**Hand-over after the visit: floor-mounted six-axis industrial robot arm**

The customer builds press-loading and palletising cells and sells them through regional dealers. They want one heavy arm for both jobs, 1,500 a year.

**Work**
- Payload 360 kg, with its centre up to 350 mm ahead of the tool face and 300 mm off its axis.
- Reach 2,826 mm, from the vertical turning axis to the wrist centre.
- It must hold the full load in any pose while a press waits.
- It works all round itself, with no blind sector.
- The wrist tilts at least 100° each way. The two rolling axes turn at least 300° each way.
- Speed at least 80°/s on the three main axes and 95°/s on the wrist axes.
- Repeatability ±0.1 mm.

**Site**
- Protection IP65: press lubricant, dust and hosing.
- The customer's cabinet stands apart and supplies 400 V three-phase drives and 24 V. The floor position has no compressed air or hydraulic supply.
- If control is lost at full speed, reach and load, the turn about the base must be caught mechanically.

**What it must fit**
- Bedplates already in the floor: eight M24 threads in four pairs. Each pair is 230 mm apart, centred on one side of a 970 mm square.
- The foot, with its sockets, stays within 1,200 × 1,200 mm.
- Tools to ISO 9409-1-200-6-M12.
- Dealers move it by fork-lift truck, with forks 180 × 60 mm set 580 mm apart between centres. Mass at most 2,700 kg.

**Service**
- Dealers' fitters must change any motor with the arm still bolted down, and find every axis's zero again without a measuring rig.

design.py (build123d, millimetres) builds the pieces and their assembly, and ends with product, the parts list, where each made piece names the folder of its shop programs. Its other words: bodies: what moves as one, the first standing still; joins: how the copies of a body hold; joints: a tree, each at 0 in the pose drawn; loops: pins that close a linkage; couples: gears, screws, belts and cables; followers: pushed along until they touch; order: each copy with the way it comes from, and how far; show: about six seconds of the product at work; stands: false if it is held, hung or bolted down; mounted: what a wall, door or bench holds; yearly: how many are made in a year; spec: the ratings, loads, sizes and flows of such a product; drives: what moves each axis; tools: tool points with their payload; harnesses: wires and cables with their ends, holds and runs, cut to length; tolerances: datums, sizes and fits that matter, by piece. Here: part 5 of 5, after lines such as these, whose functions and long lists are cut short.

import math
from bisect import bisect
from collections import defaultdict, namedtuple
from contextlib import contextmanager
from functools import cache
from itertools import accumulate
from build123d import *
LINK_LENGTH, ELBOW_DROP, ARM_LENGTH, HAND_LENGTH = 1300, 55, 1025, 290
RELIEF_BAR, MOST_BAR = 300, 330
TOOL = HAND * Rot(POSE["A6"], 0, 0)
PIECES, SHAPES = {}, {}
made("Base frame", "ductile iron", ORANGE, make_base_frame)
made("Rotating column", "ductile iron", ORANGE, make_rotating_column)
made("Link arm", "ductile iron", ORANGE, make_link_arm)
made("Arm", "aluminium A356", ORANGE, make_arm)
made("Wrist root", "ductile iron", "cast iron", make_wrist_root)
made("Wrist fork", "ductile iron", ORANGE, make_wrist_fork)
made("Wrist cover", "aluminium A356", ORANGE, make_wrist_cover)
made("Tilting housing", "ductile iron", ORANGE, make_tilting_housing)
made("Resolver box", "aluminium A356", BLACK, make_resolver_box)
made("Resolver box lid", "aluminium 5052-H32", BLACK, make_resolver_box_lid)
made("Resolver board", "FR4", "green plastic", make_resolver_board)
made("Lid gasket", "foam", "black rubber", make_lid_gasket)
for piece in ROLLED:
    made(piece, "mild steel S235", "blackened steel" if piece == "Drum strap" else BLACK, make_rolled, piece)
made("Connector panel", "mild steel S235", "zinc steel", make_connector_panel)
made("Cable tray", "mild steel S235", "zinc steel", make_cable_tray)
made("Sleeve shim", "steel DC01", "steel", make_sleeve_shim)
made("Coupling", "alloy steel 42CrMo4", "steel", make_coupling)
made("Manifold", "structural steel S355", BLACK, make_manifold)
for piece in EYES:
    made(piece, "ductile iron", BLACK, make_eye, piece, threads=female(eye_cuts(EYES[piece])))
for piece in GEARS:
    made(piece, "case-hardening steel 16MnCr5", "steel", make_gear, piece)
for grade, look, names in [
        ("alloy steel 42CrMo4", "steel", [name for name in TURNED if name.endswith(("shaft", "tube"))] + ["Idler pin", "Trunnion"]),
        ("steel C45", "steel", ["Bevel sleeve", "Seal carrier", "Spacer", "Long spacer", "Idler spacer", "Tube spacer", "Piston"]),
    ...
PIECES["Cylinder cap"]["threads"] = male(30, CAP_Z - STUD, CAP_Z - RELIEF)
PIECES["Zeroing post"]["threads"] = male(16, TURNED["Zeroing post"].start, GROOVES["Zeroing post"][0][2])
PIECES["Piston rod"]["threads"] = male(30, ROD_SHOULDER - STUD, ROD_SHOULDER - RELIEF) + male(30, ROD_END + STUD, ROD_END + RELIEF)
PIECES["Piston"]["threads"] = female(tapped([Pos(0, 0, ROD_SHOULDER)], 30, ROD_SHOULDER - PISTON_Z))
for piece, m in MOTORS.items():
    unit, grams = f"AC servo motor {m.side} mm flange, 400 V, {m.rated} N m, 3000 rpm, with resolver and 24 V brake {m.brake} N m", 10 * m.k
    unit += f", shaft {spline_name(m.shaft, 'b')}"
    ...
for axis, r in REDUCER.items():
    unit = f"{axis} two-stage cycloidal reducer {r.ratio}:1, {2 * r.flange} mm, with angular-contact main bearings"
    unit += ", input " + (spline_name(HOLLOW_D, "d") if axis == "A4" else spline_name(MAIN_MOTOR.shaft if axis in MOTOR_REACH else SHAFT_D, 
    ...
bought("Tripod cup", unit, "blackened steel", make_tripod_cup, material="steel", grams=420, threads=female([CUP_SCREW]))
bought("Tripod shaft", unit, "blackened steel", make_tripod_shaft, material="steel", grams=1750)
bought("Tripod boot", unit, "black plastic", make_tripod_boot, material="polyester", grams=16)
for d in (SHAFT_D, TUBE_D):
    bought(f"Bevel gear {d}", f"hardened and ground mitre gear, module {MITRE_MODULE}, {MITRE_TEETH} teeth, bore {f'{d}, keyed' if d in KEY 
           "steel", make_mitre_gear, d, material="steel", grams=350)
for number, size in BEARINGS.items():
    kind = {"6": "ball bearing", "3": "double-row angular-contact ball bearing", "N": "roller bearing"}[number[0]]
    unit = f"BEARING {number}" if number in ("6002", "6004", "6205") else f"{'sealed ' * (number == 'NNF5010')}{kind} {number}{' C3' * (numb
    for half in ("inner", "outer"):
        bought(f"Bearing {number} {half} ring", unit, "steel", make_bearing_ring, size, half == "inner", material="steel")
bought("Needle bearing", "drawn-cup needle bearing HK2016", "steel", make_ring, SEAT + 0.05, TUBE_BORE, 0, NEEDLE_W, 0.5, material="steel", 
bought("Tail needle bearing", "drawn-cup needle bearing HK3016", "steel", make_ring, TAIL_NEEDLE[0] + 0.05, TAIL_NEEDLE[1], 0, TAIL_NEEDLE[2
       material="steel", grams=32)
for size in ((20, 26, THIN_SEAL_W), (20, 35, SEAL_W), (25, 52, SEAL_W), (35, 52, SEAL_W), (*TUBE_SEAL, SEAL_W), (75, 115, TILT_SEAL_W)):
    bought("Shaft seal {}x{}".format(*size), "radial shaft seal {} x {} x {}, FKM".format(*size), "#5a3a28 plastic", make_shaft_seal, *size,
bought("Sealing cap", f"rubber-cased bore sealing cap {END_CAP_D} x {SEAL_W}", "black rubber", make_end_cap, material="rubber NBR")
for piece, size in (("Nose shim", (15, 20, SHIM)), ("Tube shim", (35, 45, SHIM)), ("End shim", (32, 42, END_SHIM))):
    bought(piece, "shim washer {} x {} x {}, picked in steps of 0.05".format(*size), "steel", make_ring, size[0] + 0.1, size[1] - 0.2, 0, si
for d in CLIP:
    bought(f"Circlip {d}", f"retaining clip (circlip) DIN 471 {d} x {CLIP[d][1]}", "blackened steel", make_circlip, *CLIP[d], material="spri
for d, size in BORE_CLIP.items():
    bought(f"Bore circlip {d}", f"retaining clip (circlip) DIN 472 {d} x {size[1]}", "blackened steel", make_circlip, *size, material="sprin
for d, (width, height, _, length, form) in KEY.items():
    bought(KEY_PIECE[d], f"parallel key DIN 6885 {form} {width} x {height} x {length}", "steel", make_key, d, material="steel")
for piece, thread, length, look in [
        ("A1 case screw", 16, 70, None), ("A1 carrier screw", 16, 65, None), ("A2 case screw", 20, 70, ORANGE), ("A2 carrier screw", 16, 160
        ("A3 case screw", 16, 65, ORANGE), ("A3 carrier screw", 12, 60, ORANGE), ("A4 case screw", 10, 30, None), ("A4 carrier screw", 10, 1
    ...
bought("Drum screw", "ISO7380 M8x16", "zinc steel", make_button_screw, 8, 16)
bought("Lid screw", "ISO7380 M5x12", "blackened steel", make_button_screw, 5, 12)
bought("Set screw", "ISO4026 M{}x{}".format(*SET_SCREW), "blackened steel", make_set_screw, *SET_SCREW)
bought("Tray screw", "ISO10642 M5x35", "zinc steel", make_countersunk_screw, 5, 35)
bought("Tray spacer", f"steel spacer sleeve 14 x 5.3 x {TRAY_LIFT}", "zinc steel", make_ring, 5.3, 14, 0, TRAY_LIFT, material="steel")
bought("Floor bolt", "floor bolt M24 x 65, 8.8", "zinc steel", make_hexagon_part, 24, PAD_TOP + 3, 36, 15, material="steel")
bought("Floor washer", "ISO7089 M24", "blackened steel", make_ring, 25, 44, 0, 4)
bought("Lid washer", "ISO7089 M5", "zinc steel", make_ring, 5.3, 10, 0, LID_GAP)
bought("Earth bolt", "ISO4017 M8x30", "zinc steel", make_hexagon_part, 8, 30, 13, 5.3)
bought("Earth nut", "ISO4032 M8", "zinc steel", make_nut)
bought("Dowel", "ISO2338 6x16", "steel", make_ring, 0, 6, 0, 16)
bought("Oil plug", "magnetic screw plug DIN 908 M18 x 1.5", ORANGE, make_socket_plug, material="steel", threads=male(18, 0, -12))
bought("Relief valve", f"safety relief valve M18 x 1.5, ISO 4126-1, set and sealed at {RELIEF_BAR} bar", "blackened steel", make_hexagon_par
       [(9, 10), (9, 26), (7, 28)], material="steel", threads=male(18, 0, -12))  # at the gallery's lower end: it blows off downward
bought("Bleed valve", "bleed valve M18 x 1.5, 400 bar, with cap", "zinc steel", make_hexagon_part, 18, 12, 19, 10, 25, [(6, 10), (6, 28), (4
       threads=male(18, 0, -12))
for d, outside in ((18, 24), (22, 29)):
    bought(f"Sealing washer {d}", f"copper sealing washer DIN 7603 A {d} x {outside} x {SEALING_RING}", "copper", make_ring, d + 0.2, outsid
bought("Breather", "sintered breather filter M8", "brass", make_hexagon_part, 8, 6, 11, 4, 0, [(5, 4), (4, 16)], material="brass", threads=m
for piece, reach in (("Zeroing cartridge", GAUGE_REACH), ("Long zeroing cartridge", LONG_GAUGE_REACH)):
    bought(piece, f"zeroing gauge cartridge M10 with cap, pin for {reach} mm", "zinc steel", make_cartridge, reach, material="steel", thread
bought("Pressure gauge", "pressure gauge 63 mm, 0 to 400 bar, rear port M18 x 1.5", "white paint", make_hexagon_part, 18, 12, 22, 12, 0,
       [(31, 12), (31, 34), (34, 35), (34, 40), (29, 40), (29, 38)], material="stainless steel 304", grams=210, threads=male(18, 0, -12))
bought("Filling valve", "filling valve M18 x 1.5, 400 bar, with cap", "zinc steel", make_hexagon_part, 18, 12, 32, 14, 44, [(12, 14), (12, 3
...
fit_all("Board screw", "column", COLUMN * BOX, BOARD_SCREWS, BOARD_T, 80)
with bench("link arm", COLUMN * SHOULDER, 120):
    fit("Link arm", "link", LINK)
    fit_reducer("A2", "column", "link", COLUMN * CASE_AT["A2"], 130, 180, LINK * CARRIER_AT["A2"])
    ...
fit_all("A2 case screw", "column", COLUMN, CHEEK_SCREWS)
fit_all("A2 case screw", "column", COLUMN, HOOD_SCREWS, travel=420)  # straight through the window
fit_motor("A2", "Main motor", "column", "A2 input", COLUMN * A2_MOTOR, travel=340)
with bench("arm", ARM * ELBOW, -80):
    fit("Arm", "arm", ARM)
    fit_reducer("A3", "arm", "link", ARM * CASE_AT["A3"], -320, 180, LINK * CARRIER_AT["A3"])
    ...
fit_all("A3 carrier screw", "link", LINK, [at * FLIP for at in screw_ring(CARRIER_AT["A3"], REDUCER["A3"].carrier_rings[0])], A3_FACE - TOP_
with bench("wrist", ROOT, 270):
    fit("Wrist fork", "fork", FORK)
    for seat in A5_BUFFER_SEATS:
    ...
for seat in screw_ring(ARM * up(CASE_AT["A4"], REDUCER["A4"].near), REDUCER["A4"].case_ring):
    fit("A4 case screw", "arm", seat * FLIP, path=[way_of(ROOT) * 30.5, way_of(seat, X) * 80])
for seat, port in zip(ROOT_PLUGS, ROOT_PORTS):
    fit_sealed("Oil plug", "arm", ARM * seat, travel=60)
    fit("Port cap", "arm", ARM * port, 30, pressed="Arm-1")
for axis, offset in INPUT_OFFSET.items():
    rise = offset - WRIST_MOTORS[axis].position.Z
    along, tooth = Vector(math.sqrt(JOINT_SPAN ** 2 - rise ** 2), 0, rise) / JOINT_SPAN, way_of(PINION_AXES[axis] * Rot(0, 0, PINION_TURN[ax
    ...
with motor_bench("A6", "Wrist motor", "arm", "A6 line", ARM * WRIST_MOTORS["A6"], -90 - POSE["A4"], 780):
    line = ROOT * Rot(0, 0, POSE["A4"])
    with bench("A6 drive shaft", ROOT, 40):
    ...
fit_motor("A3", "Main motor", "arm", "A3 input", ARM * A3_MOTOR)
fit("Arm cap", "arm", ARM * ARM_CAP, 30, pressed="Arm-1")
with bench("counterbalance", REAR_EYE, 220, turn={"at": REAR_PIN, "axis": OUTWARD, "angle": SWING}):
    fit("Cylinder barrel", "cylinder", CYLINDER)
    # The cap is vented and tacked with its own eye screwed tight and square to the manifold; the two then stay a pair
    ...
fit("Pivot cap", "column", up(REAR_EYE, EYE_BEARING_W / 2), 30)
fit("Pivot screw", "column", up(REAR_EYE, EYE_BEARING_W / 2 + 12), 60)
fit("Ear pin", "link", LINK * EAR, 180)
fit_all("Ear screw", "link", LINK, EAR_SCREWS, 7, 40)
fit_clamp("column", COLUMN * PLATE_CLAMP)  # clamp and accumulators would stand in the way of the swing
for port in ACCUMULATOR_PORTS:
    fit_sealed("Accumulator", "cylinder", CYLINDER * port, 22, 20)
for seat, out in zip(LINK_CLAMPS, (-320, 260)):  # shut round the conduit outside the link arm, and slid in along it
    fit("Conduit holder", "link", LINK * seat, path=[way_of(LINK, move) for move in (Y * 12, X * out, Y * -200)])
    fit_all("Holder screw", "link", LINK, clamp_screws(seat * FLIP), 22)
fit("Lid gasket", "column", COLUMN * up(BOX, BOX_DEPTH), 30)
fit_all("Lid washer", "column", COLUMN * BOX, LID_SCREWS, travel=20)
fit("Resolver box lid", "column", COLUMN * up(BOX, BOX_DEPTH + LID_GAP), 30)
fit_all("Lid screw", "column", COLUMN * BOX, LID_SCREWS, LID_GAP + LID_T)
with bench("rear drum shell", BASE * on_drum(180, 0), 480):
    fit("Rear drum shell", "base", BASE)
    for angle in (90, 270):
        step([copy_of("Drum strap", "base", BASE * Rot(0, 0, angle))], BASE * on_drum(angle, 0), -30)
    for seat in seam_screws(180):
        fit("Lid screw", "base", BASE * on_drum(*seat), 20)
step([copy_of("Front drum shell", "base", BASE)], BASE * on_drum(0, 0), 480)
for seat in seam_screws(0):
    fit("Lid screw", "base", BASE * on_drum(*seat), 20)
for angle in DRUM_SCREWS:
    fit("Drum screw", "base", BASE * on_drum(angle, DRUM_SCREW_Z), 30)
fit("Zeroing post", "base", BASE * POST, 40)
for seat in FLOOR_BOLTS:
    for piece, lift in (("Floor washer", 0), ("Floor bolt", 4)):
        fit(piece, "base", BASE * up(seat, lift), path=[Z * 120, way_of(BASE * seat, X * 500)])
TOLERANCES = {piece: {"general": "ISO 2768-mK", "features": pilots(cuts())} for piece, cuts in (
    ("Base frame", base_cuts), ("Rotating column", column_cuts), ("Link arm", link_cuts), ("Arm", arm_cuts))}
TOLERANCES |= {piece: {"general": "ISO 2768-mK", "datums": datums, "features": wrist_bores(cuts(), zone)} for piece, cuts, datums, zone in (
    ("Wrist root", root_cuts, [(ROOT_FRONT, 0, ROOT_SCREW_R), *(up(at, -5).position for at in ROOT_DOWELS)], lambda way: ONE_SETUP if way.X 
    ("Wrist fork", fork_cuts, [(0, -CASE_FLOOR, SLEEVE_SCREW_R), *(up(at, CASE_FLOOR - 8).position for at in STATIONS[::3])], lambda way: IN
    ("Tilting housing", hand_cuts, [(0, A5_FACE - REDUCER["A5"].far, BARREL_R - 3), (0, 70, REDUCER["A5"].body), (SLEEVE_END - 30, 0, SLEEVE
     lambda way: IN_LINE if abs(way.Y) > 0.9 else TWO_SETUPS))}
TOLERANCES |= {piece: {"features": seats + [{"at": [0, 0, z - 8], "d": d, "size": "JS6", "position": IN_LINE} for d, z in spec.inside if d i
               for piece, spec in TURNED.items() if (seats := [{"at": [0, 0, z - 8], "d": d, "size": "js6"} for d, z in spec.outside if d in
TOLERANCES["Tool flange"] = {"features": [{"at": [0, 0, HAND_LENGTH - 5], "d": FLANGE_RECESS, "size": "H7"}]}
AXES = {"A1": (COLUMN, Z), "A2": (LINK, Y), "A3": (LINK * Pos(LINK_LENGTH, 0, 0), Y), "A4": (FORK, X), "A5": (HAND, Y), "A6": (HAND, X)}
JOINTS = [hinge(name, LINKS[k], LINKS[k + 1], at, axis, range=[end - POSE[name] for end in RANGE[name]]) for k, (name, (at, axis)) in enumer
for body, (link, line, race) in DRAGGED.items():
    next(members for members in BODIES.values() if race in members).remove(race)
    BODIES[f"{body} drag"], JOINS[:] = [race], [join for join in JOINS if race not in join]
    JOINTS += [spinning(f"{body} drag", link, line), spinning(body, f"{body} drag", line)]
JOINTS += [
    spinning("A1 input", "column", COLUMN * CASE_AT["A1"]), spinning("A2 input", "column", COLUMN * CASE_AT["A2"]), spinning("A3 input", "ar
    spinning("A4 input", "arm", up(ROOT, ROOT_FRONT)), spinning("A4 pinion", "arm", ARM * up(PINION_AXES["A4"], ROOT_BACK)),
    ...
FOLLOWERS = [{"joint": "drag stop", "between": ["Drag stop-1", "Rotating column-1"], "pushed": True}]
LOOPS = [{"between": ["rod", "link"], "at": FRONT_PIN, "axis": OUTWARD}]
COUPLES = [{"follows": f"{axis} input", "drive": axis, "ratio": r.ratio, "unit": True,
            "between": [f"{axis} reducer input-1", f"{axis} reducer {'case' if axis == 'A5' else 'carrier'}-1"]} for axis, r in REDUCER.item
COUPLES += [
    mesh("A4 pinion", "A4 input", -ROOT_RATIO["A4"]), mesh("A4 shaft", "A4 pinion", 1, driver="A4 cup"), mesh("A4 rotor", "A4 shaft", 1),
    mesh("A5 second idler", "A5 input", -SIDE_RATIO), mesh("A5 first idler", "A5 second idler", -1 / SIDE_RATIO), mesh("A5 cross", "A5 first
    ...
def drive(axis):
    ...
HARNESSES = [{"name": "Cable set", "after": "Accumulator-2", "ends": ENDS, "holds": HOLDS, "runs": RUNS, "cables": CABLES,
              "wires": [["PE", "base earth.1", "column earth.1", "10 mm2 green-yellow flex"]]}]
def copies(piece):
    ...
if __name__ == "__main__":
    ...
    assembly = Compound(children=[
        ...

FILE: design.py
        *copies("A4 reducer input"),  # A4 reducer input
        *copies("A4 main bearing"),  # A4 main bearing
        *copies("A4 output seal"),  # A4 output seal
        *copies("A4 case O-ring"),  # A4 case O-ring
        *copies("A5 reducer case"),  # A5 reducer case
        *copies("A5 reducer carrier"),  # A5 reducer carrier
        *copies("A5 reducer input"),  # A5 reducer input
        *copies("A5 main bearing"),  # A5 main bearing
        *copies("A5 output seal"),  # A5 output seal
        *copies("A5 case O-ring"),  # A5 case O-ring
        *copies("A5 input bearing"),  # A5 input bearing
        *copies("A6 input bearing"),  # A6 input bearing
        *copies("A6 reducer case"),  # A6 reducer case
        *copies("A6 reducer carrier"),  # A6 reducer carrier
        *copies("A6 reducer input"),  # A6 reducer input
        *copies("A6 main bearing"),  # A6 main bearing
        *copies("A6 output seal"),  # A6 output seal
        *copies("A6 case O-ring"),  # A6 case O-ring
        *copies("Tripod cup"),  # Tripod cup
        *copies("Tripod shaft"),  # Tripod shaft
        *copies("Tripod boot"),  # Tripod boot
        *copies("Bevel gear 20"),  # Bevel gear 20
        *copies("Bevel gear 35"),  # Bevel gear 35
        *copies("Bearing 6002 inner ring"),  # Bearing 6002 inner ring
        *copies("Bearing 6002 outer ring"),  # Bearing 6002 outer ring
        *copies("Bearing 6004 inner ring"),  # Bearing 6004 inner ring
        *copies("Bearing 6004 outer ring"),  # Bearing 6004 outer ring
        *copies("Bearing 6205 inner ring"),  # Bearing 6205 inner ring
        *copies("Bearing 6205 outer ring"),  # Bearing 6205 outer ring
        *copies("Bearing 6007 inner ring"),  # Bearing 6007 inner ring
        *copies("Bearing 6007 outer ring"),  # Bearing 6007 outer ring
        *copies("Bearing 6207 inner ring"),  # Bearing 6207 inner ring
        *copies("Bearing 6207 outer ring"),  # Bearing 6207 outer ring
        *copies("Bearing 6015 inner ring"),  # Bearing 6015 inner ring
        *copies("Bearing 6015 outer ring"),  # Bearing 6015 outer ring
        *copies("Bearing 3204 inner ring"),  # Bearing 3204 inner ring
        *copies("Bearing 3204 outer ring"),  # Bearing 3204 outer ring
        *copies("Bearing 3205 inner ring"),  # Bearing 3205 inner ring
        *copies("Bearing 3205 outer ring"),  # Bearing 3205 outer ring
        *copies("Bearing NUP205 inner ring"),  # Bearing NUP205 inner ring
        *copies("Bearing NUP205 outer ring"),  # Bearing NUP205 outer ring
        *copies("Bearing NNF5010 inner ring"),  # Bearing NNF5010 inner ring
        *copies("Bearing NNF5010 outer ring"),  # Bearing NNF5010 outer ring
        *copies("Needle bearing"),  # Needle bearing
        *copies("Tail needle bearing"),  # Tail needle bearing
        *copies("Shaft seal 20x26"),  # Shaft seal 20x26
        *copies("Shaft seal 20x35"),  # Shaft seal 20x35
        *copies("Shaft seal 25x52"),  # Shaft seal 25x52
        *copies("Shaft seal 35x52"),  # Shaft seal 35x52
        *copies("Shaft seal 42x56"),  # Shaft seal 42x56
        *copies("Shaft seal 75x115"),  # Shaft seal 75x115
        *copies("Sealing cap"),  # Sealing cap
        *copies("Nose shim"),  # Nose shim
        *copies("Tube shim"),  # Tube shim
        *copies("End shim"),  # End shim
        *copies("Circlip 20"),  # Circlip 20
        *copies("Circlip 24"),  # Circlip 24
        *copies("Circlip 25"),  # Circlip 25
        *copies("Circlip 35"),  # Circlip 35
        *copies("Circlip 50"),  # Circlip 50
        *copies("Bore circlip 47"),  # Bore circlip 47
        *copies("Bore circlip 52"),  # Bore circlip 52
        *copies("Key 6x6x20"),  # Key 6x6x20
        *copies("Key 8x7x20"),  # Key 8x7x20
        *copies("A1 case screw"),  # A1 case screw
        *copies("A1 carrier screw"),  # A1 carrier screw
        *copies("A2 case screw"),  # A2 case screw
        *copies("A2 carrier screw"),  # A2 carrier screw
        *copies("A3 case screw"),  # A3 case screw
        *copies("A3 carrier screw"),  # A3 carrier screw
        *copies("A4 case screw"),  # A4 case screw
        *copies("A4 carrier screw"),  # A4 carrier screw
        *copies("A5 carrier screw"),  # A5 carrier screw
        *copies("Tool flange screw"),  # Tool flange screw
        *copies("Wrist case screw"),  # Wrist case screw
        *copies("Wrist root screw"),  # Wrist root screw
        *copies("Main motor screw"),  # Main motor screw
        *copies("Wrist motor screw"),  # Wrist motor screw
        *copies("Sleeve screw"),  # Sleeve screw
        *copies("Cover screw"),  # Cover screw
        *copies("Clamp screw"),  # Clamp screw
        *copies("Gland screw"),  # Gland screw
        *copies("Holder screw"),  # Holder screw
        *copies("Ear screw"),  # Ear screw
        *copies("Pivot screw"),  # Pivot screw
        *copies("Buffer screw"),  # Buffer screw
        *copies("Panel screw"),  # Panel screw
        *copies("Inlet screw"),  # Inlet screw
        *copies("Board screw"),  # Board screw
        *copies("Earth screw"),  # Earth screw
        *copies("Tilt shaft screw"),  # Tilt shaft screw
        *copies("A5 buffer screw"),  # A5 buffer screw
        *copies("Drum screw"),  # Drum screw
        *copies("Lid screw"),  # Lid screw
        *copies("Set screw"),  # Set screw
        *copies("Tray screw"),  # Tray screw
        *copies("Tray spacer"),  # Tray spacer
        *copies("Floor bolt"),  # Floor bolt
        *copies("Floor washer"),  # Floor washer
        *copies("Lid washer"),  # Lid washer
        *copies("Earth bolt"),  # Earth bolt
        *copies("Earth nut"),  # Earth nut
        *copies("Dowel"),  # Dowel
        *copies("Oil plug"),  # Oil plug
        *copies("Relief valve"),  # Relief valve
        *copies("Bleed valve"),  # Bleed valve
        *copies("Sealing washer 18"),  # Sealing washer 18
        *copies("Sealing washer 22"),  # Sealing washer 22
        *copies("Breather"),  # Breather
        *copies("Zeroing cartridge"),  # Zeroing cartridge
        *copies("Long zeroing cartridge"),  # Long zeroing cartridge
        *copies("Pressure gauge"),  # Pressure gauge
        *copies("Filling valve"),  # Filling valve
        *copies("Accumulator"),  # Accumulator
        *copies("Piston seal"),  # Piston seal
        *copies("Guide ring"),  # Guide ring
        *copies("Rod seal"),  # Rod seal
        *copies("Rod bush"),  # Rod bush
        *copies("Rod wiper"),  # Rod wiper
        *copies("Gland O-ring"),  # Gland O-ring
        *copies("Trunnion O-ring"),  # Trunnion O-ring
        *copies("Port O-ring"),  # Port O-ring
        *copies("Face O-ring 120"),  # Face O-ring 120
        *copies("Face O-ring 190"),  # Face O-ring 190
        *copies("Face O-ring 285"),  # Face O-ring 285
        *copies("Face O-ring 355"),  # Face O-ring 355
        *copies("Rod O-ring"),  # Rod O-ring
        *copies("Gland back-up ring"),  # Gland back-up ring
        *copies("Rod back-up ring"),  # Rod back-up ring
        *copies("Bellows"),  # Bellows
        *copies("Buffer"),  # Buffer
        *copies("A1 buffer"),  # A1 buffer
        *copies("A5 buffer"),  # A5 buffer
        *copies("Arm cap"),  # Arm cap
        *copies("Link cap"),  # Link cap
        *copies("Port cap"),  # Port cap
        *copies("Loop clamp"),  # Loop clamp
        *copies("Conduit clamp"),  # Conduit clamp
        *copies("Conduit holder"),  # Conduit holder
        *copies("Tie mount"),  # Tie mount
        *copies("Box grommet"),  # Box grommet
        *copies("Hood grommet"),  # Hood grommet
        *copies("Power inlet X30"),  # Power inlet X30
        *copies("Power inlet X32"),  # Power inlet X32
        *copies("Data inlet"),  # Data inlet
    ])

product = {
    "name": "Six-axis industrial robot arm, 360 kg payload",
    "yearly": 1500,
    "pieces": PIECES,
    "bodies": BODIES,
    "joins": JOINS,
    "joints": JOINTS,
    "loops": LOOPS,
    "couples": COUPLES,
    "followers": FOLLOWERS,
    "drives": [drive(axis) for axis in AXES],
    "tools": [{"on": "Tool flange-1", "at": (TOOL * Pos(HAND_LENGTH, 0, 0)).position, "payload_kg": 360}],
    "harnesses": HARNESSES,
    "order": ORDER,
    "tolerances": TOLERANCES,
    "stands": False,
    "mounted": ["Base frame-1", *[name for name in BODIES["base"] if name.startswith("Floor bolt")]],
    # the turning gap over the drum is open: IP65 is meant for motors, gear rooms and the resolver box, and is to be tested there
    "spec": {"grams": 2385000, "volts": 400, "ip": 65, "mates": [["Tool flange-1", "PCD 200"]], "loads": [{"in": "Cylinder barrel-1", "bar": MOST_BAR}]},
    "show": [{"move": {"A2": 52, "A3": 16, "A4": 8, "A5": 35}, "seconds": 1.3},
             {"move": {"A2": 14, "A3": 6, "A5": 83}, "seconds": 0.9},
             {"move": {"A1": 190, "A6": 180}, "seconds": 2.2},
             {"move": {"A2": 44, "A3": -10, "A4": 98, "A5": -50}, "seconds": 1.4},
             {"move": {axis: 0 for axis in AXES}, "seconds": 2.2}],
}
